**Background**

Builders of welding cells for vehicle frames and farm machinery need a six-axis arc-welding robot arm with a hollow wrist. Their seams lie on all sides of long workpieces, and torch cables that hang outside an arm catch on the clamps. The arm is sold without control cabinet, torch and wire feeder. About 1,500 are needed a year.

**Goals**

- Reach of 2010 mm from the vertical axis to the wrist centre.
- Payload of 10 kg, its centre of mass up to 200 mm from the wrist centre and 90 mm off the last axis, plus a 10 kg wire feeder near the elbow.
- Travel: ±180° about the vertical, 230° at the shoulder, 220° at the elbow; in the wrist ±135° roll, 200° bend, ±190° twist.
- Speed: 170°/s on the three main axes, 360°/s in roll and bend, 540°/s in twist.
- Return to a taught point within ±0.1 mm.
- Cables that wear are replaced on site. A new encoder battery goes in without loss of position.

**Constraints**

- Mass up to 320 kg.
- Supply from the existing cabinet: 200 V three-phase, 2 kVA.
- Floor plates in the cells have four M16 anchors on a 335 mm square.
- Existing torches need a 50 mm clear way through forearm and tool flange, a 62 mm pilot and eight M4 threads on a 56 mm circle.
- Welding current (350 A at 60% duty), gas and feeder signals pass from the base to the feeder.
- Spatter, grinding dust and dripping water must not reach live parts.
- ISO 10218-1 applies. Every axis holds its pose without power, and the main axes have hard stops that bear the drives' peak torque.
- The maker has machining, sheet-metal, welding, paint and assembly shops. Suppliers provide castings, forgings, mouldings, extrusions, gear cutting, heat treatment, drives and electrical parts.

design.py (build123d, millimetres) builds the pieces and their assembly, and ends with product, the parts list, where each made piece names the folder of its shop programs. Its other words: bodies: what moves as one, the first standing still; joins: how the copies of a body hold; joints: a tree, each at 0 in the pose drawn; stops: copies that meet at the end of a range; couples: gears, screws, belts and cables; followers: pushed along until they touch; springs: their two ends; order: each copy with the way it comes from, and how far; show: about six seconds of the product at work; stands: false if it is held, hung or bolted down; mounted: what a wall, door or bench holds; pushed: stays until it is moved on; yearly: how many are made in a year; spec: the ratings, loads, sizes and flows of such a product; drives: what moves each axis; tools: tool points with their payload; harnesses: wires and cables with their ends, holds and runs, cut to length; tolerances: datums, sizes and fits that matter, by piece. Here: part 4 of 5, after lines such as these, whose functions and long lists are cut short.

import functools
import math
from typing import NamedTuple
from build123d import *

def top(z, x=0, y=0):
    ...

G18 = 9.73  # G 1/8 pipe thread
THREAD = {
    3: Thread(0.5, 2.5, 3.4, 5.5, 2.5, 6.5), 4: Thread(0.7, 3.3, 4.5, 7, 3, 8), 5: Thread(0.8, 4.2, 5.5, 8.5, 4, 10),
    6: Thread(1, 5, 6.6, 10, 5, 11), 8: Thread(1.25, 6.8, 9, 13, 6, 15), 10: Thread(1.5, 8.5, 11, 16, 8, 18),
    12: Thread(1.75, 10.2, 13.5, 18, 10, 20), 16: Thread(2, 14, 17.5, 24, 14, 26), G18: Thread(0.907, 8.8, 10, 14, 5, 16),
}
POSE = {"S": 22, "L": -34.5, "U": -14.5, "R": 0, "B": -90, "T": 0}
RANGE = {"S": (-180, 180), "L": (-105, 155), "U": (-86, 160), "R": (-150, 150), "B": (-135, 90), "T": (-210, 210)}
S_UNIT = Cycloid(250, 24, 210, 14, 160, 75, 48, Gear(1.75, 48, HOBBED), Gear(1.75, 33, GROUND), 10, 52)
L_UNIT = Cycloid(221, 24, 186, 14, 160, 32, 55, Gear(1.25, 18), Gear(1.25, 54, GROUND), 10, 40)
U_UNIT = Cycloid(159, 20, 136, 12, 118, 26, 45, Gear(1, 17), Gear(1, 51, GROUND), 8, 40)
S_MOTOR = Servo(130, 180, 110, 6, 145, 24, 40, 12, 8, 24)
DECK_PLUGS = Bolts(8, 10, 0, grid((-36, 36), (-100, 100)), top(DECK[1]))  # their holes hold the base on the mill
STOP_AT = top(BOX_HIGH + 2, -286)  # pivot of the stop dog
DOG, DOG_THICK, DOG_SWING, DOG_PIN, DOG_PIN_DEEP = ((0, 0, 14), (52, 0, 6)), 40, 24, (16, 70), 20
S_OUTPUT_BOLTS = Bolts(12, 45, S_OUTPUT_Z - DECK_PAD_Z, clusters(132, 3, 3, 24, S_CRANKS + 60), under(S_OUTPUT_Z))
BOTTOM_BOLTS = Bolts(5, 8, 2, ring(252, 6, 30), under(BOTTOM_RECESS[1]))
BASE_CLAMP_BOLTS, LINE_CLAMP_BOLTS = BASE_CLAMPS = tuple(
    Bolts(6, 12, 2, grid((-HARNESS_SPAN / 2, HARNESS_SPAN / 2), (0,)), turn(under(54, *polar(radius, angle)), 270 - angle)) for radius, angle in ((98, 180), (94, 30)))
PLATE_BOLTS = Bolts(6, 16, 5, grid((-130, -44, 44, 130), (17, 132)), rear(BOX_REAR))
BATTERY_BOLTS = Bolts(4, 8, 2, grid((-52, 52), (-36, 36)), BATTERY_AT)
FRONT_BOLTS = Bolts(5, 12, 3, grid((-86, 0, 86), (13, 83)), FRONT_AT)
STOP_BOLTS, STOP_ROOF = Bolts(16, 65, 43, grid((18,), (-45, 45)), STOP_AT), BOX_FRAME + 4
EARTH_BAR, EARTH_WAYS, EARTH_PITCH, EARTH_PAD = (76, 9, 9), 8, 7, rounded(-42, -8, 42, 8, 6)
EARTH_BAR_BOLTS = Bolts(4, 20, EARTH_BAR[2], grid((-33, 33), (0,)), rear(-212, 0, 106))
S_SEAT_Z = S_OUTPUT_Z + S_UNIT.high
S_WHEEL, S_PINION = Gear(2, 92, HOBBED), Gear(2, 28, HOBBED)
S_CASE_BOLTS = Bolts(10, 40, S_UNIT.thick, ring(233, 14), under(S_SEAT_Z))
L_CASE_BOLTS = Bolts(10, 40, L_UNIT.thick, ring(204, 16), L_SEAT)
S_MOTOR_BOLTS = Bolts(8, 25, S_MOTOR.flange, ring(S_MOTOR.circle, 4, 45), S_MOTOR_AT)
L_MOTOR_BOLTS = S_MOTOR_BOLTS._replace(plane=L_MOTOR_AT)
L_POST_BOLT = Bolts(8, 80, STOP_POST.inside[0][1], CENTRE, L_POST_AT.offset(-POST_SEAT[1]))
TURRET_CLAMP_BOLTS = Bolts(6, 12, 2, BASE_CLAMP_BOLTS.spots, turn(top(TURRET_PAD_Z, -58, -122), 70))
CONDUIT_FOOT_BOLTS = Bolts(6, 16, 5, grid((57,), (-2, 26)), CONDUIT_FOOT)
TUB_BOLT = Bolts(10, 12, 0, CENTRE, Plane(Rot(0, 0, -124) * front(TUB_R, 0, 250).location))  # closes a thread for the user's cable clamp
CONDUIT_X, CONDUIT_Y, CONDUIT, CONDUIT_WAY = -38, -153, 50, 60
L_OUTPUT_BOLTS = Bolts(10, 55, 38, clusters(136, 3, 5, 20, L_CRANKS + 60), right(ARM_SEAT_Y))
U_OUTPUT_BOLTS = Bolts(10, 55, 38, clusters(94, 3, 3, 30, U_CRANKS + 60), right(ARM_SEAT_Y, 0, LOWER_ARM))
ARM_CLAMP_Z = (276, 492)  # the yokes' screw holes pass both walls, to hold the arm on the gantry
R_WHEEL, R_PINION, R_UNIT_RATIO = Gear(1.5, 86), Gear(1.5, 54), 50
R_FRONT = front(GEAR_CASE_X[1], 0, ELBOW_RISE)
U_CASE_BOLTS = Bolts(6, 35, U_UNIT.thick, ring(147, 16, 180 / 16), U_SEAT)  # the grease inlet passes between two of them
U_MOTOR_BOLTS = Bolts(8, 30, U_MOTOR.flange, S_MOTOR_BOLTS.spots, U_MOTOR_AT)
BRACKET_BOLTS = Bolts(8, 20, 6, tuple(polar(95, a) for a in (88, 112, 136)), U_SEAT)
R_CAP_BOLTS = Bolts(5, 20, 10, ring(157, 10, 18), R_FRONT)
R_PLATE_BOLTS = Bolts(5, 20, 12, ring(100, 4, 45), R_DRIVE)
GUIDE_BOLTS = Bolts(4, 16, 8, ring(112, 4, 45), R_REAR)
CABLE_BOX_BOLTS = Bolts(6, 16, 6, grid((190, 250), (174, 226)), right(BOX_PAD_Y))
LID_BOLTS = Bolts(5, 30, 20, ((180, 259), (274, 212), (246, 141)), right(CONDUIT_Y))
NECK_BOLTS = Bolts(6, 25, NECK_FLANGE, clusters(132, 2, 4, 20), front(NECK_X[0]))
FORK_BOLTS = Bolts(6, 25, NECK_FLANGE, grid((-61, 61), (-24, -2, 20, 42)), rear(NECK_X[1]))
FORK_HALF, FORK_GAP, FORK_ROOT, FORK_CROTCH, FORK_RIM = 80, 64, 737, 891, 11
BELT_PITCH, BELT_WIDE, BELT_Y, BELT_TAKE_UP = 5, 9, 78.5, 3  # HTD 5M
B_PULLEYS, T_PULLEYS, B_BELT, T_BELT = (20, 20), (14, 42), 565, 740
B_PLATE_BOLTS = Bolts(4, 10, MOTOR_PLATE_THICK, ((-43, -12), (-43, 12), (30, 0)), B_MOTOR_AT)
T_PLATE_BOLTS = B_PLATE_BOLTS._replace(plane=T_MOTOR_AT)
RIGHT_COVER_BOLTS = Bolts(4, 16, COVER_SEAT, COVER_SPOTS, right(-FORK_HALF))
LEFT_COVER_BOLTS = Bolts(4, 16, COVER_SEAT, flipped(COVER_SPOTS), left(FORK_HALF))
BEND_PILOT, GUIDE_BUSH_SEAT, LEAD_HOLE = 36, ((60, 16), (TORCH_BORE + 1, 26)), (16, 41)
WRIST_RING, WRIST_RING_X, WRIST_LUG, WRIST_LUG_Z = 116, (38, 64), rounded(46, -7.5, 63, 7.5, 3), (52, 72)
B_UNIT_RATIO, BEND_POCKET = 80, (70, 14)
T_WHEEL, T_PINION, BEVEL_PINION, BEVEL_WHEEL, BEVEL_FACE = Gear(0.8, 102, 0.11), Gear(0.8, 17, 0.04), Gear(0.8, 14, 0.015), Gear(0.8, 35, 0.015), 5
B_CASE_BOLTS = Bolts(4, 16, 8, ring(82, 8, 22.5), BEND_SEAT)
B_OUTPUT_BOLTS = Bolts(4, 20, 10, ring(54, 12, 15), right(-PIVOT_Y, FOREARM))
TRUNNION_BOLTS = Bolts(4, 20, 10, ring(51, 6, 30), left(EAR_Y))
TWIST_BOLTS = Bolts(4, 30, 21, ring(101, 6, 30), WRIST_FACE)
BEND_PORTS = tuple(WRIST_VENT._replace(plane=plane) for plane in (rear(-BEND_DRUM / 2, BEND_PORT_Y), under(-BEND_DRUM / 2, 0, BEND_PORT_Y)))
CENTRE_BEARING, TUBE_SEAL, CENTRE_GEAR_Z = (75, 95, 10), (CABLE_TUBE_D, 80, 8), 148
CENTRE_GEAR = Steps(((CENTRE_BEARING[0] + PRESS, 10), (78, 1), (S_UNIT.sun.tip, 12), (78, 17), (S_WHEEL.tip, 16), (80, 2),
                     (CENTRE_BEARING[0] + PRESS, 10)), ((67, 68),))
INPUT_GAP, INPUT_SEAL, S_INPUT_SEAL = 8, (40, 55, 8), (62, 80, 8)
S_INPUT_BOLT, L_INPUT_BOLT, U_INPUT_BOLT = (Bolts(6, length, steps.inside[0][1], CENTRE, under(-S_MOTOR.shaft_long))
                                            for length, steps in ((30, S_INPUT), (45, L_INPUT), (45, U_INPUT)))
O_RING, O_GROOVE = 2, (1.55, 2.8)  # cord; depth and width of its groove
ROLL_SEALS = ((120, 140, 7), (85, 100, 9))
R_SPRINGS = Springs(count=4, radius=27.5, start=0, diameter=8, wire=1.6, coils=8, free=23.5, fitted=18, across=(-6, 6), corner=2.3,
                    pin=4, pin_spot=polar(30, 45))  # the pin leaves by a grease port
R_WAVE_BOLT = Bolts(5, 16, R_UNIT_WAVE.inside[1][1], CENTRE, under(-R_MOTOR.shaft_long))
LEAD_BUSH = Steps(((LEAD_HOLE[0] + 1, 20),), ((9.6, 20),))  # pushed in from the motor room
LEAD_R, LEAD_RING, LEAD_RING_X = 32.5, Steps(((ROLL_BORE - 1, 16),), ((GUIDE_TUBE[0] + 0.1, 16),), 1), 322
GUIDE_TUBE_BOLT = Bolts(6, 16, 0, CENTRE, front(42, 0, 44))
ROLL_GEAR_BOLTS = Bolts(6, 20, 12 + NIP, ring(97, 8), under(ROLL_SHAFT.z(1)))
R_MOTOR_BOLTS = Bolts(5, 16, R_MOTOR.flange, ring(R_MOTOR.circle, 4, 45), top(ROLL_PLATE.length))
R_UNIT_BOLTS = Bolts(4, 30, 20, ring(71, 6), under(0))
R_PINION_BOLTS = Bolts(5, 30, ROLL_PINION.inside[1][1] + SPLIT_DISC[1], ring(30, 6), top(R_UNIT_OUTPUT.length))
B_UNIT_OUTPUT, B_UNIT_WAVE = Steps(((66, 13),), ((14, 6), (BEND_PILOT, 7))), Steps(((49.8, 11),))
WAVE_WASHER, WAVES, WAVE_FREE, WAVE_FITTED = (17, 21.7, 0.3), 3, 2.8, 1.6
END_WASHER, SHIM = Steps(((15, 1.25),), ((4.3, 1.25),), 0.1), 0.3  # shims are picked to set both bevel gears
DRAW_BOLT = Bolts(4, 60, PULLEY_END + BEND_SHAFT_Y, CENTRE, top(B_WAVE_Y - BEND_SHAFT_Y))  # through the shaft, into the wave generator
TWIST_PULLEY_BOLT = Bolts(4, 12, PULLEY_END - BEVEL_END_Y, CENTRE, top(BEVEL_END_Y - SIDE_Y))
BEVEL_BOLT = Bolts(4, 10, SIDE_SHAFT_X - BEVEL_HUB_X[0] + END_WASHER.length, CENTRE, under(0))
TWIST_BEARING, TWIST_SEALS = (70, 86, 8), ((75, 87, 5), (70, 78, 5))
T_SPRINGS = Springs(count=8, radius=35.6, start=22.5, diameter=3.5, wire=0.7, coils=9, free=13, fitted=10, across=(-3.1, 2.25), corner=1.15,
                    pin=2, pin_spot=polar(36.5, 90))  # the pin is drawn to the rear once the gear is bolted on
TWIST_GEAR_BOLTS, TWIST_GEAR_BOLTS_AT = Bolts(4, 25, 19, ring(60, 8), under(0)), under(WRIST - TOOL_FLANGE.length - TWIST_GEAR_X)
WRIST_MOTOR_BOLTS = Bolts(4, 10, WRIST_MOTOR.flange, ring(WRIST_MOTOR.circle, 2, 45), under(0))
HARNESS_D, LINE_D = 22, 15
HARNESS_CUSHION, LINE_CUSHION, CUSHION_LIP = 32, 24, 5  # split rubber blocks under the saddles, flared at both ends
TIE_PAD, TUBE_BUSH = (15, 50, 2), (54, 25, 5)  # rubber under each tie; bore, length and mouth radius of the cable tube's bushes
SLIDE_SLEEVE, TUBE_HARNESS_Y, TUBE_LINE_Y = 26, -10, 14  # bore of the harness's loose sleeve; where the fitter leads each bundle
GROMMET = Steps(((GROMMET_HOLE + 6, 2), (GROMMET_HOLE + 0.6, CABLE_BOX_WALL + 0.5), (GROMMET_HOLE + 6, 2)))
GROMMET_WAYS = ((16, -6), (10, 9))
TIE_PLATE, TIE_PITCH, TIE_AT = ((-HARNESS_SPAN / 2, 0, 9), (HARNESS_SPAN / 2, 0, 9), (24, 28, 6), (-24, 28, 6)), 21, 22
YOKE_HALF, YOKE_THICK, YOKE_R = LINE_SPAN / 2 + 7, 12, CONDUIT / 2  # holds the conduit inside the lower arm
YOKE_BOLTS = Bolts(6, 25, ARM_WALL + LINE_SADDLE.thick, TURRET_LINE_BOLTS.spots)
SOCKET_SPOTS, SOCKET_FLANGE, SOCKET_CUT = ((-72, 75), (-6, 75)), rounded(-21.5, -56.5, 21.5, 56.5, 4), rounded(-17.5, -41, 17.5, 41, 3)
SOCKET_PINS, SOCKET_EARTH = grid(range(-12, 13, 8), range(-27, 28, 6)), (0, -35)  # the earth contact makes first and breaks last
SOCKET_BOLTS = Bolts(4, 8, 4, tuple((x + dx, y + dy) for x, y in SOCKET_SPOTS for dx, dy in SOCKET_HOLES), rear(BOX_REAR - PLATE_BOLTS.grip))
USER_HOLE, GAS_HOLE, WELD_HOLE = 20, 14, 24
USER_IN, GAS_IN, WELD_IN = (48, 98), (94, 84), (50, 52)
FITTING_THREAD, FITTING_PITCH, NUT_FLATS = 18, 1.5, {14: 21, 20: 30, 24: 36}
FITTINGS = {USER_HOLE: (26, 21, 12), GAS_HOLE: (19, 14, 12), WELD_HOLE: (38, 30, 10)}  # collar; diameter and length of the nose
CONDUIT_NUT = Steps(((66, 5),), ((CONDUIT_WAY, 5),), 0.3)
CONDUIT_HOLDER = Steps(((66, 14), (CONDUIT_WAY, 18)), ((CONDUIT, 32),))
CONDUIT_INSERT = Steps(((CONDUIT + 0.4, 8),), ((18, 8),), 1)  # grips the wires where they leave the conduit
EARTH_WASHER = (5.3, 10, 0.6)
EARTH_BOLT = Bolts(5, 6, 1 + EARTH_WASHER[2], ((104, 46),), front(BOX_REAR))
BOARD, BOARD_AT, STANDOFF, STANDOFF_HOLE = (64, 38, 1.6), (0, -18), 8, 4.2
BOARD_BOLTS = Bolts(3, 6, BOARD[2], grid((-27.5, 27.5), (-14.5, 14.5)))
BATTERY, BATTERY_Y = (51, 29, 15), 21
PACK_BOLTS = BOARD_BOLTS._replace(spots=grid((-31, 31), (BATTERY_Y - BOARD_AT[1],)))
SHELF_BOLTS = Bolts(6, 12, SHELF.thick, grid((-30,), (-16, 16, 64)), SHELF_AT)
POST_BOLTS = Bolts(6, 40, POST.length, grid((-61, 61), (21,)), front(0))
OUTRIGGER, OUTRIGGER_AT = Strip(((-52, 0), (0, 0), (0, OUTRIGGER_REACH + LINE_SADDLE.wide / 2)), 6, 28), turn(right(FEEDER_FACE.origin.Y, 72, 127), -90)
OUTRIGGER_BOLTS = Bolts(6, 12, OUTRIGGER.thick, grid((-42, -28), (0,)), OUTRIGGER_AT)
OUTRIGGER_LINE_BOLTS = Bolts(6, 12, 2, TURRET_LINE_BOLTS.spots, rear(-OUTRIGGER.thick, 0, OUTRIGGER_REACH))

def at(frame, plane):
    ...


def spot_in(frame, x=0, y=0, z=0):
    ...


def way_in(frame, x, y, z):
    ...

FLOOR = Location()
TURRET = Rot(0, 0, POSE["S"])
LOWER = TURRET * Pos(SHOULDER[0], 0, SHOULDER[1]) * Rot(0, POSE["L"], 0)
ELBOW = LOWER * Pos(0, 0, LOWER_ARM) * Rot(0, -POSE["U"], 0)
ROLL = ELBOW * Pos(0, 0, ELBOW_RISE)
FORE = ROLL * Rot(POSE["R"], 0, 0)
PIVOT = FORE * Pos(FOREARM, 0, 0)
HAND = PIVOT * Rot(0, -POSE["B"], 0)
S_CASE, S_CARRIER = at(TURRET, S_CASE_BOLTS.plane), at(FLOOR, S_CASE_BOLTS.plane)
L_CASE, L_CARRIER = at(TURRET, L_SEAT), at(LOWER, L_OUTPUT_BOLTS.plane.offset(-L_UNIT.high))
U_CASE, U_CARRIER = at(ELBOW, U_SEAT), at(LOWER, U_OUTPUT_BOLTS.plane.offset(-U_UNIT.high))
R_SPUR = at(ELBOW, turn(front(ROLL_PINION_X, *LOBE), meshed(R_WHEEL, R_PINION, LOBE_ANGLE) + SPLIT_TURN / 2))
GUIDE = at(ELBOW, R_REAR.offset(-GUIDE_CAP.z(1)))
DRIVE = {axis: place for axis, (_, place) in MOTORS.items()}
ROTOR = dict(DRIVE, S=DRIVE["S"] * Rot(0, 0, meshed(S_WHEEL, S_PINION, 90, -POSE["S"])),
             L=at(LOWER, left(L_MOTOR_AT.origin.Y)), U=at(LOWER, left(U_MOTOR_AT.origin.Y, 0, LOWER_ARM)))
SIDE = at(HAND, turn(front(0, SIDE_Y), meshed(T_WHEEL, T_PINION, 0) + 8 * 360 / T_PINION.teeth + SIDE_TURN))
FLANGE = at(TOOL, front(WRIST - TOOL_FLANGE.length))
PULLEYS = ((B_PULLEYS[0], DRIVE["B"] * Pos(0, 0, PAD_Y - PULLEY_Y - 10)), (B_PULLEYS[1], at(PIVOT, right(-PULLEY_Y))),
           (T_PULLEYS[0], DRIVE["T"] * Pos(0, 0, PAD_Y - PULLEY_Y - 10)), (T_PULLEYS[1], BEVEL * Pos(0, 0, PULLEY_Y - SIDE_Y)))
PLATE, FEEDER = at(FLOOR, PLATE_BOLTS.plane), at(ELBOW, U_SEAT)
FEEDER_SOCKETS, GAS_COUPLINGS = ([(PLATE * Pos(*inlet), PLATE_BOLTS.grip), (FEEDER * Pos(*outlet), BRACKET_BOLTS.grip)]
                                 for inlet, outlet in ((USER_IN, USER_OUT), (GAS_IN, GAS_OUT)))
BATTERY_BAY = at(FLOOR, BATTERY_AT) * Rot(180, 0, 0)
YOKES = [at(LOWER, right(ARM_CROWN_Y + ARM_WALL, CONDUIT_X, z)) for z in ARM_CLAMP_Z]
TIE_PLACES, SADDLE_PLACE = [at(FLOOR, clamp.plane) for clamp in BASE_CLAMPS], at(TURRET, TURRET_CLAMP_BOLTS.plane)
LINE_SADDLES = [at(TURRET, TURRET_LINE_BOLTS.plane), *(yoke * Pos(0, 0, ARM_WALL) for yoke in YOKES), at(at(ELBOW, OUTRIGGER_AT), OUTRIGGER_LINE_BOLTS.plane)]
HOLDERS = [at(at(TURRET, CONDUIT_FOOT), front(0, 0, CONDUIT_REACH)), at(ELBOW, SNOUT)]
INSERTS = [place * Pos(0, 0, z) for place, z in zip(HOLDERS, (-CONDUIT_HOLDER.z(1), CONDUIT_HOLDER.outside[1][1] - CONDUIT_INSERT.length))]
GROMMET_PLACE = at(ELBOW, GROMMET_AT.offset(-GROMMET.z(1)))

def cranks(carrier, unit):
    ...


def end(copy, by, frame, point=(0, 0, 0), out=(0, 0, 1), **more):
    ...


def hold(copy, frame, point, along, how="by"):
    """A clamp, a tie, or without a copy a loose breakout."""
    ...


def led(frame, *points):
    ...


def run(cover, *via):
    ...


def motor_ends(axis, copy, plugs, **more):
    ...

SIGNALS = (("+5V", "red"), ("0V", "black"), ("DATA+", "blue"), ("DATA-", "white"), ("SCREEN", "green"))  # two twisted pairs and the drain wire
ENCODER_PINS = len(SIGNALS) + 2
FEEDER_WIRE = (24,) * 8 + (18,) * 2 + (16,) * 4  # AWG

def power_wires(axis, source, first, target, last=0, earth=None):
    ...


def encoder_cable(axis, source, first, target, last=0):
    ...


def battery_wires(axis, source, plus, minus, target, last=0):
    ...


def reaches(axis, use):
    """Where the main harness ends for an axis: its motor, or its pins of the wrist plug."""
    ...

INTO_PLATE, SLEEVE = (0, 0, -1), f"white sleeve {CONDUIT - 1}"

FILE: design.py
BEHIND_PLATE, BEHIND_FEEDER = ((0, 0, wall - FITTING_THREAD) for _, wall in FEEDER_SOCKETS)
WRIST_PLUGS = {"power": ("Mini-Fit 2x6", (218, -102, 200)), "encoder": ("Micro-Fit 2x7", (218, -102, 244))}

# Supply; the controller's cabinet, with its fuses, is plugged into the two sockets of the base:
#   three-phase 200 V, one servo amplifier an axis: S 9 A, L 11 A, U 6 A, R 1.6 A, B and T 1.4 A (three times that for seconds), by the power socket
#   24 V, 0.6 A a brake, from the cabinet's brake relays, by the power socket; its stop circuit drops amplifiers and brakes together
#   5 V, 0.1 A an encoder, and its data pair, from the axis controller, by the encoder socket; each screen has a pin in every plug, and is earthed in the cabinet
#   3.6 V, 50 uA an encoder, from the battery board
# From the welding source: 14 feeder lines of 3 A at most, shielding gas at 5 bar, and the welding current (350 A at 60% duty, which heats as 270 A without end).
MAIN_HARNESS = {
    "name": "Main", "after": "Conduit yoke-2",
    "ends": {
        **{name: end(f"Socket insert-{k + 1}", "solder", PLATE, (*SOCKET_SPOTS[k], PLATE_BOLTS.grip - 10), INTO_PLATE, mm2=2.5, amps=16,
                     pins={str(n): spot_in(PLATE * Pos(*SOCKET_SPOTS[k]), *pin, PLATE_BOLTS.grip - 10) for n, pin in (*enumerate(SOCKET_PINS, 1), ("PE", SOCKET_EARTH))})
           for k, name in enumerate(("power", "encoders"))},
        "earth": end("Earth screw-1", "ring M5", EARTH_BOLT.plane.location, (*EARTH_BOLT.spots[0], EARTH_WASHER[2]), (0, 1, 0), row=[1, 0, 0]),
        "bar": end("Earth bar-1", "ferrule", EARTH_BAR_BOLTS.plane.location, (0, -EARTH_BAR[1] / 2, EARTH_BAR[2] / 2), (0, -1, 0), row=[0, 1, 0], pitch=EARTH_PITCH, mm2=6),
        "battery": {"board": "Battery board-1", "ref": "J3"},
        "feeder in": end("Feeder socket-1", "solder", FEEDER_SOCKETS[0][0], BEHIND_PLATE, INTO_PLATE, pitch=1.2),
        "feeder out": end("Feeder socket-2", "solder", FEEDER_SOCKETS[1][0], BEHIND_FEEDER, INTO_PLATE, pitch=1.2),
        "gas in": end("Gas coupling-1", "fitting", GAS_COUPLINGS[0][0], BEHIND_PLATE, INTO_PLATE),
        "gas out": end("Gas coupling-2", "fitting", GAS_COUPLINGS[1][0], BEHIND_FEEDER, INTO_PLATE),
        **{name: plug for axis in "SLUR" for name, plug in motor_ends(axis, f"{axis} motor-1", ("M17 6" if axis == "R" else "M23 6", "M12 8"), fitted_in_place=True,
                                                                     keyed="by the length of its lead", exit=way_in(DRIVE[axis], 0, 0, -1)).items()},
        **{f"wrist {use}": end("Cable box-1", plug, ELBOW, spot, (1, 0, 0), mates=f"Wrist.{use}", row=way_in(ELBOW, 0, 0, 1))
           for use, (plug, spot) in WRIST_PLUGS.items()},
    },
    "holds": {
        "box": hold(None, FLOOR, (-175, 0, 44), (1, 0, 0)),
        "base": hold("Tie plate-1", TIE_PLACES[0], (0, TIE_AT, BASE_CLAMP_BOLTS.grip + TIE_PAD[2] + HARNESS_D / 2), (0, -1, 0), "tie"),
        "turret": hold("Harness cushion-1", SADDLE_PLACE, (0, 0, HARNESS_CUSHION / 2), (0, -1, 0)),
        "tub": hold(None, TURRET, (-14, -138, 240), (3, -1, 0)),
        "cheek": hold(None, TURRET, (136, 56, 272), (-1, 3, 1)),
        "foot grip": hold("Conduit insert-1", INSERTS[0], (0, 0, CONDUIT_INSERT.length / 2), (0, 0, -1)),
        "foot": hold("Conduit holder-1", HOLDERS[0], (0, 0, 10), (0, 0, -1)),
        **{f"yoke {k + 1}": hold(f"Conduit yoke-{k + 1}", LOWER, (CONDUIT_X, CONDUIT_Y, z), (0, 0, 1)) for k, z in enumerate(ARM_CLAMP_Z)},
        "snout": hold("Conduit holder-2", HOLDERS[1], (0, 0, -6), (0, 0, 1)),
        "snout grip": hold("Conduit insert-2", INSERTS[1], (0, 0, CONDUIT_INSERT.length / 2), (0, 0, 1)),
        "cable box": hold(None, HOLDERS[1], (0, 0, 50), (0, 0, 1)),
        "grommet": hold("Grommet-1", GROMMET_PLACE, (0, GROMMET_WAYS[0][1], GROMMET.length / 2), (0, 0, -1)),
        "outrigger": hold("Line outrigger-1", at(ELBOW, OUTRIGGER_AT), (-OUTRIGGER.thick - 8, 0, 72), (0, 0, -1), "tie"),
        "elbow": hold(None, ELBOW, (92, 5, 141), (-1, 2, 0)),
    },
    "runs": [
        # The plate's leads are long enough for it to stand 100 off
        run("ties", "power", 235, *led(FLOOR, (-235, 105, 62), (-215, 65, 40)), "box"),
        run("ties", "encoders", 225, *led(FLOOR, (-248, 45, 78), (-232, 52, 42)), "box"),
        run("sleeve", "feeder in", 230, *led(FLOOR, (-225, -85, 88), (-212, -40, 68)), "box"),
        ["gas in", 240, *led(FLOOR, (-225, -105, 78), (-232, -30, 66)), "box"], ["earth", 250, "box"],
        run("ties", "bar", 100, "box"), run("sleeve", "battery", 190, "box"), run("ties", "box", 56, "base"),
        # Through the S axis the wires lie loose and greased in a wide, soft cloth sleeve, so each twists by itself from the tie to the turret's saddle.
        # The sleeve's ends are gathered under those two, and nothing binds or grips the wires in between.
        # It arches over the turret for the length that half a turn each way needs
        run(f"PTFE sleeve {SLIDE_SLEEVE}", "base", 700, *led(FLOOR, (-30, -6, 52), *((0, TUBE_HARNESS_Y, z) for z in (110, 210, 245))),
            *led(TURRET, (-8, -10, 290), (-40, -26, 326), (-80, -52, 295), (-96, -100, 252)), "turret"),
        run("braid", "turret", 48, "tub"),
        run("sleeve", "tub", 290, *led(TURRET, (50, -100, 240), (122, -50, 244), (140, 0, 266)), "cheek"),
        *(run("sleeve", "cheek", length, name) for name, length in (("S power", 100), ("S encoder", 160), ("L power", 175), ("L encoder", 260))),
        run("braid", "tub", 94, *led(TURRET, (35, -152, 238)), "foot grip", 20, "foot"),
        run(SLEEVE, "foot", 520, *led(TURRET, *((x, CONDUIT_Y, z) for x, z in ((125, 370), (145, 452), (125, 535), (67, 617)))), "yoke 1", 216, "yoke 2",
            454, *led(LOWER, *((x, CONDUIT_Y, z) for x, z in ((-38, 619), (-26, 705), (14, 775), (82, 815)))), "snout"),
        run("ties", "snout", 20, "snout grip", 36, "cable box"),
        run("sleeve", "cable box", 95, *led(ELBOW, (188, CONDUIT_Y, 190)), "grommet", 150, *led(ELBOW, (92, -148, 178)), "outrigger", 119,
            *led(ELBOW, (98, -35, 138)), "elbow"),
        run("ties", "cable box", 140, *led(ELBOW, (250, -135, 180)), "wrist power"), run("ties", "cable box", 170, *led(ELBOW, (250, -145, 215)), "wrist encoder"),
        *(run("sleeve", "elbow", length, name) for name, length in (("U power", 170), ("U encoder", 235), ("R power", 180), ("R encoder", 175),
                                                                    ("feeder out", 295), ("gas out", 265))),
    ],
    "wires": [
        *(wire for k, axis in enumerate(POSE) for wire in power_wires(axis, "power", 6 * k, *reaches(axis, "power"), earth=f"bar.{k + 1}")),
        *(wire for k, axis in enumerate(POSE) for wire in battery_wires(axis, "battery", k + 1, k + 7, *reaches(axis, "encoder"))),
        *([f"FEEDER{k}", f"feeder in.{k}", f"feeder out.{k}", f"AWG{gauge} violet PTFE", 3 if gauge < 24 else 0.5] for k, gauge in enumerate(FEEDER_WIRE, 1)),
        ["PE", "power.PE", "bar.7", "2.5 mm2 green-yellow"], ["PE", "bar.8", "earth.1", "2.5 mm2 green-yellow"],
    ],
    "cables": [*(encoder_cable(axis, "encoders", len(SIGNALS) * k, *reaches(axis, "encoder")) for k, axis in enumerate(POSE)),
               {"kind": "PU hose", "d": 8, "from": "gas in", "to": "gas out"}],
}
WELDING_LINE = {
    "name": "Welding line", "after": "Conduit yoke-2",
    "ends": {"socket": end("Welding socket-1", "screw", PLATE * Pos(*WELD_IN), BEHIND_PLATE, INTO_PLATE, mm2=70, amps=400),
             # It ends in a lug for the user's wire feeder
             "feeder": {"by": "open", "body": "elbow", "at": spot_in(ELBOW, 62, -153, 186), "out": way_in(ELBOW, 0, 0, -1)}},
    "holds": {"base": hold("Tie plate-2", TIE_PLACES[1], (0, TIE_AT, BASE_CLAMP_BOLTS.grip + TIE_PAD[2] + LINE_D / 2), (0, -1, 0), "tie"),
              **{f"saddle {k}": hold(f"Line cushion-{k}", place, (0, 0, LINE_CUSHION / 2), (0, way, 0))
                 for k, (place, way) in enumerate(zip(LINE_SADDLES, (-1, 1, 1, -1)), 1)}},
    # It passes the S axis greased and outside the harness's sleeve, and is free to twist from its own tie to saddle 1
    "runs": [["socket", 665, *led(FLOOR, *((x, y, 40) for x, y in ((-185, -52), (-135, -75), (-85, -130), (-10, -158), (70, -143), (135, -86), (158, -15), (153, 42), (128, 63)))),
              "base", 696, *led(FLOOR, (30, 22, 52), *((0, TUBE_LINE_Y, z) for z in (120, 210, 245))),
              *led(TURRET, (-24, 18, 310), (-100, 26, 322), (-160, 0, 296)), "saddle 1",
              935, *led(TURRET, (-132, -136, 298), (-62, -212, 252), (24, -222, 214), (96, -222, 240), (133, -218, 326), (147, -212, 429), (132, -208, 518),
                        (72, -204, 606)),
              "saddle 2", 216, "saddle 3", 720, *led(ELBOW, (-25, -250, -160), (-64, -330, -85), (-58, -400, 6), (0, -394, 102), (57, -304, 144)),
              "saddle 4", 77, "feeder"]],
    "wires": [["WELD", "socket.1", "feeder.1", "70 mm2 black flex", 270]],  # rubber welding cable H01N2-D, laid by itself
}
WRIST_HARNESS = {
    "name": "Wrist", "after": "Ring set screw-1",
    "ends": {**{use: end("Cable box-1", plug, ELBOW, spot, (-1, 0, 0), mates=f"Main.wrist {use}", row=way_in(ELBOW, 0, 0, 1), after="Conduit yoke-2")
                for use, (plug, spot) in WRIST_PLUGS.items()},
             **{name: plug for k, axis in enumerate("BT", 1) for name, plug in motor_ends(axis, f"Wrist motor-{k}", ("Micro-Fit 2x3", "JST GH 7"), fitted_in_place=True,
                                                                                          keyed="by the length of its lead", row=way_in(FORE, 1, 0, 0)).items()}},
    "holds": {"grommet": hold("Grommet-1", GROMMET_PLACE, (0, GROMMET_WAYS[1][1], GROMMET.length / 2), (0, 0, -1)),
              # From cap to ring it lies still on the guide tube, clear of the turning roll shaft; it winds round the tube only in the wide neck
              "cap": hold("Guide cap-1", ROLL, (120, 0, LEAD_R), (1, 0, 0)),
              "tube": dict(hold("tape", ROLL, (225, 0, LEAD_R), (1, 0, 0)), on="Guide tube-1"),
              "ring": hold("Lead ring-1", ROLL, (LEAD_RING_X + LEAD_RING.length / 2, 0, LEAD_R), (1, 0, 0)),
              "root": hold("Lead bush-1", FORE, (FORK_ROOT - LEAD_BUSH.length / 2, 0, LEAD_HOLE[1]), (1, 0, 0))},
    "runs": [["power", 95, "grommet"], ["encoder", 98, "grommet"], run("sleeve", "grommet", 255, *led(ELBOW, (120, -150, 227), (75, -100, 235), (62, -30, 240)), "cap"),
             run("braid", "cap", 105, "tube", 105, "ring", 413, *led(FORE, (520, 0, 48)), "root"),
             # Each motor's leads reach out of its window, where they are pinned and plugged; their slack lies beside and above the motors
             run("braid", "root", 190, *led(FORE, (754, 12, 68), (788, 26, 82), (822, 12, 72)), "B power"),
             run("braid", "root", 212, *led(FORE, (757, -18, 52), (772, -38, 79), (800, -36, 82), (822, -8, 74)), "B encoder"),
             ["root", 150, *led(FORE, (750, -25, 40), (748, -42, 58), (752, -15, 72)), "T power"],
             ["root", 182, *led(FORE, (753, 7, 38), (760, 24, 37), (757, 42, 43), (751, 49, 60), (745, 42, 77), (743, 24, 83)), "T encoder"]],
    "wires": [wire for k, axis in enumerate("BT") for wire in power_wires(axis, "power", 6 * k, f"{axis} power")
              + battery_wires(axis, "encoder", ENCODER_PINS * (k + 1) - 1, ENCODER_PINS * (k + 1), f"{axis} encoder")],
    "cables": [encoder_cable(axis, "encoder", ENCODER_PINS * k, f"{axis} encoder") for k, axis in enumerate("BT")],
}
BATTERY_LEAD = {
    "name": "Battery lead", "after": "Battery screw-2",
    "ends": {"pack": end("Battery pack-1", "lead", BATTERY_BAY, (10, BATTERY_Y, BATTERY[2])), "board": {"board": "Battery board-1", "ref": "J1"}},
    "runs": [run("twisted", "pack", 55, "board")],
    "wires": [["BT1", "pack.1", "board.1", "AWG24 red", 0.001], ["GND", "pack.2", "board.2", "AWG24 black", 0.001]],
}
HARNESSES = [MAIN_HARNESS, WELDING_LINE, WRIST_HARNESS, BATTERY_LEAD]


# ---------------------------------------------------------------- the product

BLUE, BLACK, STEEL, ZINC, ALU, OXIDE = "#174da6 paint", "black paint", "steel", "zinc steel", "aluminium", "blackened steel"
A356, AL6061, GEAR_STEEL, C45, S235, DC01, POM = ("aluminium A356", "aluminium 6061-T6", "case-hardening steel 16MnCr5", "steel C45",
                                                  "mild steel S235", "steel DC01", "acetal (POM)")
TEMPERED = "alloy steel 42CrMo4"  # the bar is bought quenched and tempered
MADE = {
    "Base": ("cast iron", BLUE), "Turret": ("ductile iron", BLUE),
    **dict.fromkeys(("Lower arm", "Elbow housing", "Cable box", "Cable box lid", "Forearm neck", "Forearm fork", "Right cover", "Left cover", "Wrist body"),
                    (A356, BLUE)),
    **dict.fromkeys(("L input gear", "U input gear", "Roll gear", "Roll pinion", "Split pinion", "Twist shaft", "Twist gear", "Split gear"), (GEAR_STEEL, STEEL)),
    **dict.fromkeys(("Centre gear", "S input gear"), (TEMPERED, STEEL)),
    **dict.fromkeys(("Connector gasket", "Battery gasket", "Base gasket"), ("foam", "black rubber")),
    **dict.fromkeys(("Roll bearing cap", "Roll motor plate", "Twist housing", "Twist cap"), (AL6061, BLUE)),
    **dict.fromkeys(("Bend input housing", "Bend motor pulley", "Bend pulley", "Twist motor pulley", "Twist pulley", "Conduit yoke"), (AL6061, ALU)),
    **dict.fromkeys(("Cable tube", "Bend input shaft", "Bearing spacer", "Pulley spacer", "Trunnion", "Twist spacer"), (C45, STEEL)),
    **dict.fromkeys(("Tie plate", "Turret saddle", "Line saddle", "Pinion disc"), (DC01, ZINC)),
    **dict.fromkeys(("Feeder plate", "Feeder shelf", "Line outrigger", "Wrist motor plate"), (S235, ZINC)),
    **dict.fromkeys(("Connector plate", "Bottom cover", "Battery cover", "Base cover", "Conduit bracket", "Stop block"), (S235, BLUE)),
    "Roll shaft": (C45, BLUE), "Tool flange": (C45, "nickel"), "Stop dog": (C45, BLUE), "Guide tube": ("aluminium 6063-T6", "black anodised aluminium"),
    "Guide cap": (POM, "black plastic"), "Lead ring": (POM, "black plastic"),
    "Guide bush": ("phosphor bronze", "bronze"), "Stop post": (TEMPERED, OXIDE),
    "Feeder post": (C45, OXIDE), "Nameplate": ("aluminium 5052-H32", ALU), "Battery board": ("FR4", "green plastic"),
    "Tube liner": ("PTFE", "white plastic"),
}
SCREWS = {
    BLUE: {"Connector plate": PLATE_BOLTS, "Battery cover": BATTERY_BOLTS, "Base cover": FRONT_BOLTS, "Stop block": STOP_BOLTS, "L case": L_CASE_BOLTS, "L output": L_OUTPUT_BOLTS,
           "U case": U_CASE_BOLTS, "U output": U_OUTPUT_BOLTS, "Roll cap": R_CAP_BOLTS, "Neck": NECK_BOLTS, "Fork": FORK_BOLTS,
           "Right cover": RIGHT_COVER_BOLTS, "Left cover": LEFT_COVER_BOLTS, "Twist cap": TWIST_BOLTS, "Lid": LID_BOLTS, "B case": B_CASE_BOLTS},
    OXIDE: {"S case": S_CASE_BOLTS, "S output": S_OUTPUT_BOLTS, "S input": S_INPUT_BOLT, "S motor": S_MOTOR_BOLTS, "L input": L_INPUT_BOLT,
            "L motor": L_MOTOR_BOLTS, "Stop post": L_POST_BOLT, "U input": U_INPUT_BOLT, "U motor": U_MOTOR_BOLTS, "Roll gear": ROLL_GEAR_BOLTS,
            "Roll plate": R_PLATE_BOLTS, "R motor": R_MOTOR_BOLTS, "R case": R_UNIT_BOLTS, "Roll pinion": R_PINION_BOLTS, "Guide cap": GUIDE_BOLTS,
            "B motor": WRIST_MOTOR_BOLTS, "T motor": WRIST_MOTOR_BOLTS, "B plate": B_PLATE_BOLTS, "T plate": T_PLATE_BOLTS, "B output": B_OUTPUT_BOLTS,
            "Trunnion": TRUNNION_BOLTS, "Twist gear": TWIST_GEAR_BOLTS, "Feeder plate": BRACKET_BOLTS, "Shelf": SHELF_BOLTS, "Post": POST_BOLTS,
            "Guide tube": GUIDE_TUBE_BOLT, "R input": R_WAVE_BOLT, "B input": DRAW_BOLT, "T input": TWIST_PULLEY_BOLT, "Bevel wheel": BEVEL_BOLT},
    ZINC: {"Bottom cover": BOTTOM_BOLTS, "Socket": SOCKET_BOLTS, "Board": BOARD_BOLTS, "Battery": PACK_BOLTS, "Tie plate": BASE_CLAMP_BOLTS,
           "Turret saddle": TURRET_CLAMP_BOLTS, "Conduit bracket": CONDUIT_FOOT_BOLTS, "Yoke": YOKE_BOLTS, "Cable box": CABLE_BOX_BOLTS,
           "Tub": TUB_BOLT, "Earth": EARTH_BOLT, "Earth bar": EARTH_BAR_BOLTS, "Outrigger": OUTRIGGER_BOLTS, "Elbow saddle": OUTRIGGER_LINE_BOLTS},
}
COUNT = {
    **{f"{name} screw": len(bolts.spots) for sets in SCREWS.values() for name, bolts in sets.items()},
    **dict.fromkeys(("Socket housing", "Socket insert", "Input seal", "Stop post screw", "Forearm dowel", "Wrist motor", "Wrist rotor",
                     "Wrist motor plate", "Twist dowel", "Conduit yoke", "Feeder post", "Bend input bearing inner", "Bend input bearing outer",
                     "Bevel bearing inner", "Bevel bearing outer", "Tube bush", "Dog pad", "Tie pad"), 2),
    **dict.fromkeys(("S crank gear", "L crank gear", "U crank gear"), 3),
    "Turret saddle screw": 4, "Yoke screw": 4, "Tie plate screw": 4, "Line cushion": 4, "L output washer": len(L_OUTPUT_BOLTS.spots), "U output washer": len(U_OUTPUT_BOLTS.spots),
    "Standoff": 6, "Pinion spring": R_SPRINGS.count, "Gear spring": T_SPRINGS.count, "Deck plug": len(DECK_PLUGS.spots), "Wrist vent plug": 1 + len(BEND_PORTS),
}


def copies(names):
    """The copies in a list of names; a name without a number stands for all of its kind."""
    return [copy for name in names.split(", ") for copy in ([name] if name[-1].isdigit() else [f"{name}-{k + 1}" for k in range(COUNT.get(name, 1))])]


def threads(bolts, plane=None, depth=None):
    plane = plane or bolts.plane
    return [{"male": False, "d": bolts.size, "pitch": THREAD[bolts.size].pitch, "from": list(plane.from_local_coords(spot)),
             "to": list(plane.from_local_coords((*spot, -(depth or bolts.tapped))))} for spot in bolts.spots]


def fine(size, start, end, male=True):
    return [{"male": male, "d": size, "pitch": FITTING_PITCH, "from": [0, 0, start], "to": [0, 0, end]}]


def bought(name, grams, finish=STEEL, material="steel", **more):
    return {"bought": name, "grams": grams, "finish": finish, "material": material, **more}


def bearing(name, kind, grams=None):
    rings = (("inner", 0.4), ("outer", 0.6))
    return {f"{name} {which}": bought(kind, grams * share) if grams else {"bought": kind} for which, share in rings}


def seal(sizes, rubber="NBR"):
    return bought("radial lip seal {} x {} x {}, {}".format(*sizes, rubber), round(sizes[1] * sizes[2] / 25), "black rubber", f"rubber {rubber}")


def coil_spring(springs, rate, grams):
    return bought(f"compression spring {springs.wire} x {springs.diameter} x {springs.free} free, {springs.coils} coils, {rate} N/mm", grams, material="spring steel")


def reducer(axis, unit, kind, bolts, grams, crank):
    name = f"cycloidal reducer {kind}, {unit.ratio:g}:1, with main bearings and output seal"
    return {f"{axis} reducer case": bought(name, 0.4 * grams, BLUE),
            f"{axis} reducer carrier": bought(name, 0.6 * grams - 3 * crank, threads=threads(bolts, top(unit.sunk + unit.high))),
            f"{axis} crank gear": bought(name, crank),
            f"{axis} reducer O-ring": bought(f"O-ring {unit.pilot - 3} x {O_RING}, NBR", 2, "black rubber", "rubber NBR")}


def servo(name, rating, grams, **shaft):
    kind = f"AC servomotor 200 V {rating}, absolute encoder, sealed shaft"
    return {f"{name} motor": bought(kind, 0.75 * grams, BLACK), f"{name} rotor": bought(kind, 0.25 * grams, **shaft)}


S_REDUCER = reducer("S", S_UNIT, "100C hollow, 980 N m", S_OUTPUT_BOLTS, 19400, 235)
R_REDUCER = f"strain wave reducer size 17, {R_UNIT_RATIO}:1, with crossed-roller output bearing"
B_REDUCER = f"flat strain wave reducer size 20, {B_UNIT_RATIO}:1, with crossed-roller output bearing"
SOCKET = "heavy-duty bulkhead socket 16B with locking lever, 40 pins and earth, 16 A 500 V, coded"
PIECES = {
    **{name: {"folder": name.lower().replace(" ", "_"), "material": material, "finish": finish} for name, (material, finish) in MADE.items()},
    **{f"{name} screw": {"bought": f"ISO4762 M{bolts.size}x{bolts.length}", "finish": finish} for finish, sets in SCREWS.items() for name, bolts in sets.items()},
    **S_REDUCER, "S reducer centre ring": dict(S_REDUCER["S crank gear"], grams=60),
    **reducer("L", L_UNIT, "125N, 1225 N m", L_OUTPUT_BOLTS, 13900, 310),
    **reducer("U", U_UNIT, "42N, 412 N m", U_OUTPUT_BOLTS, 6300, 160),
    "R reducer case": bought(R_REDUCER, 430), "R reducer output": bought(R_REDUCER, 170, threads=threads(R_PINION_BOLTS)), "R wave generator": bought(R_REDUCER, 80),
    "B reducer case": bought(B_REDUCER, 330, BLUE), "B wave generator": bought(B_REDUCER, 80, threads=threads(DRAW_BOLT, depth=DRAW_BOLT.plane.origin.Z)),
    "B reducer output": bought(B_REDUCER, 200, threads=threads(B_OUTPUT_BOLTS, top(B_UNIT_OUTPUT.length), B_UNIT_OUTPUT.length)),
    **servo("S", "1.3 kW 8.3 N m 4200 rpm, 24 V brake 12 N m", 9000, threads=threads(S_INPUT_BOLT)),
    **servo("L", "2 kW 12.7 N m 4200 rpm, 24 V brake 19 N m", 11000, threads=threads(L_INPUT_BOLT, depth=S_INPUT_BOLT.tapped)),
    **servo("U", "0.85 kW 5.4 N m 4500 rpm, 24 V brake 8 N m", 7500, threads=threads(U_INPUT_BOLT, depth=S_INPUT_BOLT.tapped)),
    **servo("R", "200 W 0.64 N m 6000 rpm, 24 V brake 0.64 N m", 1400, threads=threads(R_WAVE_BOLT)),
    **servo("Wrist", "150 W 0.48 N m 6000 rpm, 24 V brake 0.48 N m", 800),
    **bearing("Centre bearing", "ball bearing 6815, 75 x 95 x 10", 150),
    **bearing("Roll bearing", "crossed-roller bearing RB11015, 110 x 145 x 15", 750),
    **bearing("Pivot bearing", "sealed ball bearing 6812-2RS, 60 x 78 x 10", 105),
    **bearing("Twist bearing", "crossed-roller bearing RA7008, 70 x 86 x 8", 100),
    **bearing("Bend input bearing", "sealed ball bearing 6900-2RS, 10 x 22 x 6", 9), **bearing("Bevel bearing", "sealed ball bearing 6900-2RS, 10 x 22 x 6", 9),
    "Shaft rear bearing": bought("drawn-cup needle roller bearing HK1012, 10 x 14 x 12", 5),  # its needles run on the ground shaft
    **bearing("Shaft front bearing", "ball bearing 606, 6 x 17 x 6", 6),
    # A gear maker cuts and laps the bevel pair to order
    "Bevel pinion": bought(f"hardened bevel pinion with keyed shank, module 0.8, {BEVEL_PINION.teeth} teeth", 22, threads=threads(TWIST_PULLEY_BOLT)),
    "Bevel wheel": bought(f"hardened bevel gear, module 0.8, {BEVEL_WHEEL.teeth} teeth, D-bore", 24),
    "Pinion shim": bought(f"bearing shim ring 10 x 13.5 x {SHIM}", 0.15), "Wheel shim": bought(f"shim ring 8 x 14 x {SHIM}", 0.25),
    "Pulley key": bought("parallel key DIN 6885 A 3 x 3 x 8", 0.5), "End washer": bought("wide washer 4.3 x 15 x 1.25", 1.6, ZINC),
    "Pinion spring": coil_spring(R_SPRINGS, 32, 2.9), "Gear spring": coil_spring(T_SPRINGS, 12.4, 0.27),
    "Wave washer": bought(f"bearing preload wave washer for a 22 bore, {WAVES} waves, {WAVE_FREE} free, 60 N at {WAVE_FITTED}", 0.3, material="spring steel", flexible=True),
    "Bend belt": bought(f"toothed belt HTD {B_BELT}-5M-{BELT_WIDE}", 19, "black rubber", "rubber CR"),
    "Twist belt": bought(f"toothed belt HTD {T_BELT}-5M-{BELT_WIDE}", 25, "black rubber", "rubber CR"),

    "Tube seal": seal(TUBE_SEAL), "S input seal": seal(S_INPUT_SEAL, "FKM"), "Input seal": seal(INPUT_SEAL, "FKM"), "Roll front seal": seal(ROLL_SEALS[0]),
    "Roll rear seal": seal(ROLL_SEALS[1]), "Twist front seal": seal(TWIST_SEALS[0]), "Twist rear seal": seal(TWIST_SEALS[1]),
    "Motor O-ring": bought(f"O-ring {S_MOTOR.pilot - 3} x {O_RING}, NBR", 1, "black rubber", "rubber NBR"),
    "Stop buffer": bought("urethane spring tube 30 x 56 x 43, 95 Shore A", 90, "#174da6 plastic", "TPU"),
    "Dog pad": bought("urethane pad 26 x 38 x 10, 95 Shore A", 12, "black rubber", "TPU"),
    **{f"{axis} output washer": bought("hardened washer 10.5 x 20 x 2, 300 HV", 3.6, BLUE) for axis in "LU"},
    "Earth bar": bought(f"earth bar, {EARTH_WAYS} ways to 6 mm2", 45, "brass", "brass"), "Earth washer": bought("serrated washer DIN 6798 A 5.3", 0.3, ZINC),
    "Tube bush": bought("flared nylon cable bush for a 58 bore", 14, "black plastic", "PA6"),
    "Tie pad": bought("rubber strip 15 x 50 x 2", 2, "black rubber", "rubber CR"),
    "Harness cushion": bought("split rubber clamp insert for 22 to 24 mm", 28, "black rubber", "rubber CR"),
    "Line cushion": bought("split rubber clamp insert for 15 to 17 mm", 21, "black rubber", "rubber CR"),
    "Conduit insert": bought("split rubber strain-relief insert 50 x 18", 17, "black rubber", "rubber CR"),
    "Grease plug": bought("screw plug DIN 908 G 1/8", 7, ZINC, threads=[{"male": True, "d": G18, "pitch": THREAD[G18].pitch, "from": [0, 0, 0], "to": [0, 0, -8]}]),
    "Wrist vent plug": {"bought": "ISO4026 M6x6"}, "Deck plug": {"bought": "ISO4026 M8x10"},
    "Pulley set screw": {"bought": "ISO4026 M3x5"}, "Ring set screw": {"bought": "ISO4026 M5x10"},
    "Dog pin": bought("hardened dowel ISO 8734, 16 x 70", 110), "Forearm dowel": {"bought": "ISO2338 6x16"}, "Twist dowel": {"bought": "ISO2338 4x12"},
    "Standoff": {"bought": f"STANDOFF M3x{STANDOFF}"},
    "Battery pack": bought("encoder back-up pack, two lithium AA cells in a case, 3.6 V, with leads", 42, "white plastic", "ABS"),
    "Socket housing": bought(SOCKET, 120, "grey paint", "aluminium"), "Socket insert": bought(SOCKET, 70, "grey plastic", "PC"),
    "Feeder socket": bought("round panel socket for the wire feeder, 14 pins, 3 A", 25, "black plastic", "aluminium", threads=fine(USER_HOLE, 0, -FITTING_THREAD)),
    "Gas coupling": bought("bulkhead gas coupling for 8 mm hose", 30, "nickel", "brass", threads=fine(GAS_HOLE, 0, -FITTING_THREAD)),
    "Welding socket": bought("insulated welding panel socket 400 A", 90, "black plastic", "brass", threads=fine(WELD_HOLE, 0, -FITTING_THREAD)),
    **{f"{name} nut": {"bought": f"ISO4035 M{size}x{FITTING_PITCH}"} for name, size in zip(("Feeder socket", "Gas coupling", "Welding socket"), FITTINGS)},
    "Conduit holder": bought("sleeve fitting for 50 mm, M60 x 1.5", 25, "grey plastic", "PA6", threads=fine(CONDUIT_WAY, CONDUIT_HOLDER.z(1), CONDUIT_HOLDER.length)),
    "Conduit nut": bought("ring nut M60 x 1.5", 25, "nickel", "brass", threads=fine(CONDUIT_WAY, 0, CONDUIT_NUT.length, False)),
    "Lead bush": bought("split rubber cable bush 16 x 9", 3.5, "black rubber", "rubber CR"),
    "Grommet": bought("slit two-hole rubber grommet for a 34 hole, ways 16 and 10", 9, "black rubber", "rubber CR"),
    "Tube brush": bought("ring brush seal for a 58 bore, flame-retardant nylon bristles of 0.15, pointing inward", 5, "black plastic", "PA6", flexible=True),
}

BODIES = {
    "base": "Base",
    "stop dog": "Stop dog",
    "turret": "Turret, S reducer case, S reducer O-ring, S case screw, Centre bearing outer, Tube seal, S motor, S input seal, S motor screw, Motor O-ring-1, "
              "Motor O-ring-2, L reducer case, L reducer O-ring, L case screw, L motor, Input seal-1, L motor screw, Stop post-1, Stop buffer-1, "
              "Stop post screw-1, Tub screw, Turret saddle, Harness cushion, Line cushion-1, Conduit insert-1, "
              "Line saddle-1, Turret saddle screw, Conduit bracket, Conduit bracket screw, Conduit holder-1, Conduit nut-1, Grease plug-1, Grease plug-2, Grease plug-3",
    "S centre gear": "Centre gear, S reducer centre ring, Centre bearing inner",
    **{f"{axis} rotor": f"{axis} rotor, {axis} input gear, {axis} input screw" for axis in "SLU"},
    **{f"{axis} crank {k}": f"{axis} crank gear-{k}" for axis in "SLU" for k in (1, 2, 3)},
    "lower arm": "Lower arm, L reducer carrier, L output screw, U reducer carrier, U output screw, Conduit yoke, Yoke screw, Line saddle-2, Line saddle-3, "
                 "Line cushion-2, Line cushion-3, L output washer, U output washer, Grease plug-4, Grease plug-5",
    "elbow": "Elbow housing, U reducer case, U reducer O-ring, U case screw, U motor, Motor O-ring-3, Input seal-2, U motor screw, Stop post-2, Stop buffer-2, "
             "Stop post screw-2, Lead ring, Ring set screw, Line cushion-4, Conduit insert-2, "
             "Roll bearing outer, Roll bearing cap, Roll cap screw, Roll front seal, Roll rear seal, Roll motor plate, Roll plate screw, R motor, R motor screw, "
             "R reducer case, R case screw, Guide cap, Guide cap screw, Guide tube screw, Guide tube, Conduit holder-2, Line saddle-4, Cable box, Cable box screw, "
             "Cable box lid, Lid screw, Grommet, Feeder plate, Feeder plate screw, Feeder shelf, Shelf screw, Feeder post, Post screw, Line outrigger, "
             "Outrigger screw, Elbow saddle screw, Feeder socket-2, Feeder socket nut-2, Gas coupling-2, Gas coupling nut-2, Conduit nut-2, Grease plug-6, Grease plug-7, "
             "Grease plug-8",
    "R pinion": "Roll pinion, Split pinion, Pinion spring, Pinion disc, R reducer output, Roll pinion screw",
    "R rotor": "R rotor, R wave generator, R input screw",
    "forearm": "Forearm neck, Forearm fork, Roll shaft, Roll gear, Roll gear screw, Roll bearing inner, Neck screw, Fork screw, Forearm dowel, Guide bush, "
               "Lead bush, Right cover, Left cover, Right cover screw, Left cover screw, Wrist motor, Wrist motor plate, B motor screw, T motor screw, "
               "B plate screw, T plate screw, Bend belt, Twist belt, B reducer output, B output screw, Bend input housing, Bend input bearing outer, "
               "Wave washer-1, Pivot bearing outer",
    "B input": "Bend input shaft, B wave generator, Bend input bearing inner, Bearing spacer-1, Pulley spacer-1, Pulley key-1, Bend pulley, End washer-1, "
               "B input screw",
    "B rotor": "Wrist rotor-1, Bend motor pulley, Pulley set screw-1",
    "wrist": "Wrist body, Grease plug-9, Wrist vent plug, B reducer case, B case screw, Trunnion, Trunnion screw, Pivot bearing inner, Bevel bearing outer, "
             "Shaft rear bearing, Shaft front bearing outer, Twist housing, Twist dowel, Twist bearing outer, Twist cap, Twist cap screw, "
             "Twist front seal, Twist rear seal, Wave washer-2",
    "T shaft": "Twist shaft, Bevel wheel, Wheel shim, End washer-3, Bevel wheel screw, Shaft front bearing inner",
    "T input": "Bevel pinion, Pinion shim, Bevel bearing inner, Bearing spacer-2, Pulley spacer-2, Pulley key-2, Twist pulley, End washer-2, T input screw",
    "T rotor": "Wrist rotor-2, Twist motor pulley, Pulley set screw-2",
    "flange": "Tool flange, Twist gear, Split gear, Gear spring, Twist spacer, Twist gear screw, Twist bearing inner",
}

# The standoffs are self-clinching, and dowels and lip seals are drawn without the oversize that they are sold with
PRESSED = {
    "Cable tube-1": "Tube bush, Tube brush", "Conduit holder-1": "Conduit insert-1", "Conduit holder-2": "Conduit insert-2",
    "Base-1": "Cable tube, Dog pin", "Battery cover-1": "Standoff", "Turret-1": "Tube seal, S input seal, Input seal-1",
    "Centre gear-1": "Centre bearing inner, S reducer centre ring", "Elbow housing-1": "Input seal-2, Roll rear seal", "Roll bearing cap-1": "Roll front seal",
    "Roll shaft-1": "Forearm dowel-1", "Forearm fork-1": "Forearm dowel-2, Guide bush, Lead bush",
    "Bend input housing-1": "Bend input bearing outer-1", "Trunnion-1": "Bevel bearing outer-1", "Twist shaft-1": "Shaft front bearing inner",
    "Wrist body-1": "Shaft rear bearing, Twist dowel, Twist rear seal", "Twist cap-1": "Twist front seal",
}


def hinge(name, on, moves, frame, axis=(0, 0, 1)):
    limits = {"range": [end - POSE[name] for end in RANGE[name]]} if name in RANGE else {}
    return {"name": name, "type": "hinge", "on": on, "moves": moves or name, "at": spot_in(frame), "axis": way_in(frame, *axis), **limits}


CARRIERS = (("S", "base", S_CARRIER, S_UNIT), ("L", "lower arm", L_CARRIER, L_UNIT), ("U", "lower arm", U_CARRIER, U_UNIT))
JOINTS = [
    hinge("S", "base", "turret", Pos(0, 0, S_SEAT_Z)), hinge("L", "turret", "lower arm", L_CASE, (0, 0, -1)), hinge("U", "lower arm", "elbow", U_CASE),
    hinge("R", "elbow", "forearm", at(ELBOW, R_FRONT)), hinge("B", "forearm", "wrist", PIVOT, (0, -1, 0)), hinge("T", "wrist", "flange", FLANGE),
    *(hinge(f"{axis} crank {k + 1}", body, None, place) for axis, body, carrier, unit in CARRIERS for k, place in enumerate(cranks(carrier, unit))),
    hinge("S centre gear", "turret", None, Pos(0, 0, CENTRE_GEAR_Z + CENTRE_GEAR.z(6))),
    *(hinge(f"{axis} rotor", body, None, ROTOR[axis]) for axis, body in zip("SLURBT", ("turret", "turret", "elbow", "elbow", "forearm", "forearm"))),
    hinge("R pinion", "elbow", None, R_SPUR), hinge("B input", "forearm", None, PULLEYS[1][1]),
    hinge("T shaft", "wrist", None, SIDE * Pos(0, 0, WRIST_RING_X[0])), hinge("T input", "wrist", None, PULLEYS[3][1]),
    dict(hinge("stop dog", "base", None, at(FLOOR, STOP_AT)), range=[-DOG_SWING, DOG_SWING]),
]
COUPLES = [
    # The cranks drive their joint through cycloidal discs and pins inside the bought reducer
    *({"follows": f"{axis} crank {k}", "drive": axis, "ratio": unit.pins * (-1 if axis == "S" else 1), "unit": True,
       "between": [f"{axis} crank gear-{k}", f"{axis} reducer {'carrier' if axis == 'L' else 'case'}-1"]} for axis, _, _, unit in CARRIERS for k in (1, 2, 3)),
    {"follows": "S centre gear", "drive": "S", "ratio": -S_UNIT.ratio, "between": ["Centre gear-1", "S crank gear-1"], "planet": True},
    {"follows": "S rotor", "drive": "S centre gear", "ratio": -S_WHEEL.teeth / S_PINION.teeth, "between": ["S input gear-1", "Centre gear-1"]},
    {"follows": "L rotor", "drive": "L", "ratio": L_UNIT.ratio, "between": ["L input gear-1", "L crank gear-1"], "planet": True},
    {"follows": "U rotor", "drive": "U", "ratio": U_UNIT.ratio, "between": ["U input gear-1", "U crank gear-1"], "planet": True},
    {"follows": "R pinion", "drive": "R", "ratio": -R_WHEEL.teeth / R_PINION.teeth, "between": ["Roll pinion-1", "Roll gear-1"]},
    {"follows": "R rotor", "drive": "R pinion", "ratio": R_UNIT_RATIO, "between": ["R wave generator-1", "R reducer output-1"], "unit": True},
    {"follows": "B input", "drive": "B", "ratio": B_UNIT_RATIO + 1, "between": ["B wave generator-1", "B reducer case-1"], "unit": True},
    {"follows": "B rotor", "drive": "B input", "between": ["Bend motor pulley-1", "Bend pulley-1"], "belt": "Bend belt-1"},
    {"follows": "T shaft", "drive": "T", "ratio": -T_WHEEL.teeth / T_PINION.teeth, "between": ["Twist shaft-1", "Twist gear-1"]},
    {"follows": "T input", "drive": "T shaft", "ratio": -BEVEL_WHEEL.teeth / BEVEL_PINION.teeth, "between": ["Bevel pinion-1", "Bevel wheel-1"]},
    {"follows": "T rotor", "drive": "T input", "between": ["Twist motor pulley-1", "Twist pulley-1"], "belt": "Twist belt-1"},
]

ABOVE, BELOW, BEHIND, BEFORE, INWARD, BAY_OUT, BAY_IN = [0, 0, 1], [0, 0, -1], [-1, 0, 0], [1, 0, 0], [1, 0, 0], [0, 1, 0], [0, -1, 0]
RIGHT, LEFT = way_in(TURRET, 0, -1, 0), way_in(TURRET, 0, 1, 0)
AHEAD, ASTERN, OVER = way_in(FORE, 1, 0, 0), way_in(FORE, -1, 0, 0), way_in(ELBOW, 0, 0, 1)
TOOL_SIDE, PIVOT_SIDE = way_in(HAND, 1, 0, 0), way_in(HAND, -1, 0, 0)


def put(way, travel, *steps):
    """Steps that all come the same way; "@" names a group."""
    return [{"put": [names] if names[0] == "@" else copies(names), "from": way, "travel": travel} for names in steps]


def round_corner(way, travel, then, further, *steps):
    return [{"put": copies(names), "path": [[v * travel for v in way], [v * further for v in then]]} for names in steps]


def in_place(how, *steps):
    return [{"put": copies(names), "in_place": how} for names in steps]


def group(name, first, *steps):
    return [{"group": name, "steps": [{"put": copies(first)}, *(step for some in steps for step in some)]}]


def rings(name, k=1):
    return f"{name} inner-{k}, {name} outer-{k}"


def pulley_on(k, axis, name, way):
    return put(way, 70, name, f"End washer-{k}", f"{axis} input screw")


def input_shaft(k, name, outward, inward, *shaft):
    """The inboard bearing and the shaft go into a housing; from outside follow spacer, wave washer, the sliding bearing, and the pulley's spacer and key."""
    return (put(inward, 60, rings(name), *shaft) + put(outward, 40, f"Bearing spacer-{k}", f"Wave washer-{k}", rings(name, 2), f"Pulley spacer-{k}")
            + put(way_in(PULLEYS[2 * k - 1][1], 1, 0, 0), 10, f"Pulley key-{k}"))


def main_drive(axis, k, inward, more=""):
    """On the bench: the motor with its input gear, and the reducer, each with its O-ring."""
    return (group(f"{axis} drive", f"{axis} motor, {axis} rotor", put(inward, 60, f"{axis} input gear", f"{axis} input screw"), in_place("opened", f"Motor O-ring-{k}"))
            + group(f"{axis} reducer", f"{axis} reducer case, {axis} reducer carrier, {axis} crank gear{more}", in_place("opened", f"{axis} reducer O-ring")))


def wrist_drive(axis, k, name, outward, inward):
    return group(f"{axis} drive", f"Wrist motor plate-{k}", put(inward, 140, f"Wrist motor-{k}, Wrist rotor-{k}", f"{axis} motor screw"),
                 put(outward, 30, name), put(way_in(DRIVE[axis], 0, 1, 0), 8, f"Pulley set screw-{k}"))


def conduit_end(k):
    back, ahead = (way_in(HOLDERS[k - 1], 0, 0, way) for way in (-1, 1))
    return (put(back, 30, f"Conduit holder-{k}") + round_corner(ahead, 16, RIGHT, 90, f"Conduit nut-{k}")
            + round_corner((back, ahead)[k - 1], 10, RIGHT, 90, f"Conduit insert-{k}"))


def yoke_in(k, way, along):
    """A yoke goes edgewise through a mouth of the lower arm, and is turned inside."""
    return {"put": [f"Conduit yoke-{k}"], "turn": {"at": spot_in(YOKES[k - 1], YOKE_HALF / 2, -way * YOKE_HALF / 2), "axis": LEFT, "angle": -90 * way},
            "path": [[v * far for v in to] for to, far in ((LEFT, 1), (way_in(LOWER, 0, 0, way), along), (RIGHT, 130))]}


# Screws go in with thread locker. Faces, bolts and plugs that close a grease room and have no O-ring get liquid gasket;
# so do the deck plugs, the bottom cover, the cable box's lid and the side covers, against dust and water.
ORDER = [
    *main_drive("S", 1, BELOW, ", S reducer centre ring"), *main_drive("L", 2, RIGHT), *main_drive("U", 3, RIGHT),
    *wrist_drive("B", 1, "Bend motor pulley", RIGHT, LEFT), *wrist_drive("T", 2, "Twist motor pulley", LEFT, RIGHT),
    *(step for k in (1, 2) for step in group(f"stop {k}", f"Stop post-{k}", put(RIGHT, 45, f"Stop buffer-{k}"))),
    *group("conduit foot", "Conduit bracket", conduit_end(1)),
    *group("centre gear", "Centre gear", put(ABOVE, 20, rings("Centre bearing")), put(BELOW, 40, "@S reducer")),
    *group("turret", "Turret", put(BELOW, 100, "Tube seal", "@centre gear", "S case screw"),
           put(ABOVE, 30, "S input seal"), put(LEFT, 30, "Input seal-1"), put(ABOVE, 450, "@conduit foot"),
           put(RIGHT, 220, "Conduit bracket screw"), put(way_in(at(TURRET, TUB_BOLT.plane), 0, 0, 1), 20, "Tub screw")),
    *group("roll unit", "Roll bearing cap", put(AHEAD, 170, "Roll front seal", "Roll shaft", "Forearm dowel-1"),
           put(ASTERN, 130, rings("Roll bearing"), "Roll gear", "Roll gear screw")),
    *group("roll drive", "Roll motor plate", put(AHEAD, 50, "R reducer case, R reducer output", "R case screw", "Roll pinion", "Pinion spring", "Split pinion",
                                                 "Pinion disc", "Roll pinion screw")),
    *group("R drive", "R motor, R rotor", put(AHEAD, 50, "R wave generator", "R input screw")),
    *group("elbow", "Elbow housing", put(RIGHT, 60, "@U reducer", "U case screw"), put(LEFT, 90, "Input seal-2", "@U drive", "U motor screw"),
           put(ASTERN, 30, "Roll rear seal"), put(AHEAD, 140, "@roll unit", "Roll cap screw"),
           put(ASTERN, 90, "@roll drive", "Roll plate screw", "@R drive"), put(ASTERN, 25, "R motor screw"),
           put(RIGHT, 70, "@stop 2", "Stop post screw-2", "Cable box", "Cable box screw"), conduit_end(2)),
    # The wrist harness is laid along the guide tube on the bench
    *group("guide", "Guide tube", put(ASTERN, 120, "Guide cap"), put(AHEAD, 420, "Lead ring"), put(way_in(GUIDE, 1, 0, 0), 20, "Guide tube screw, Ring set screw")),
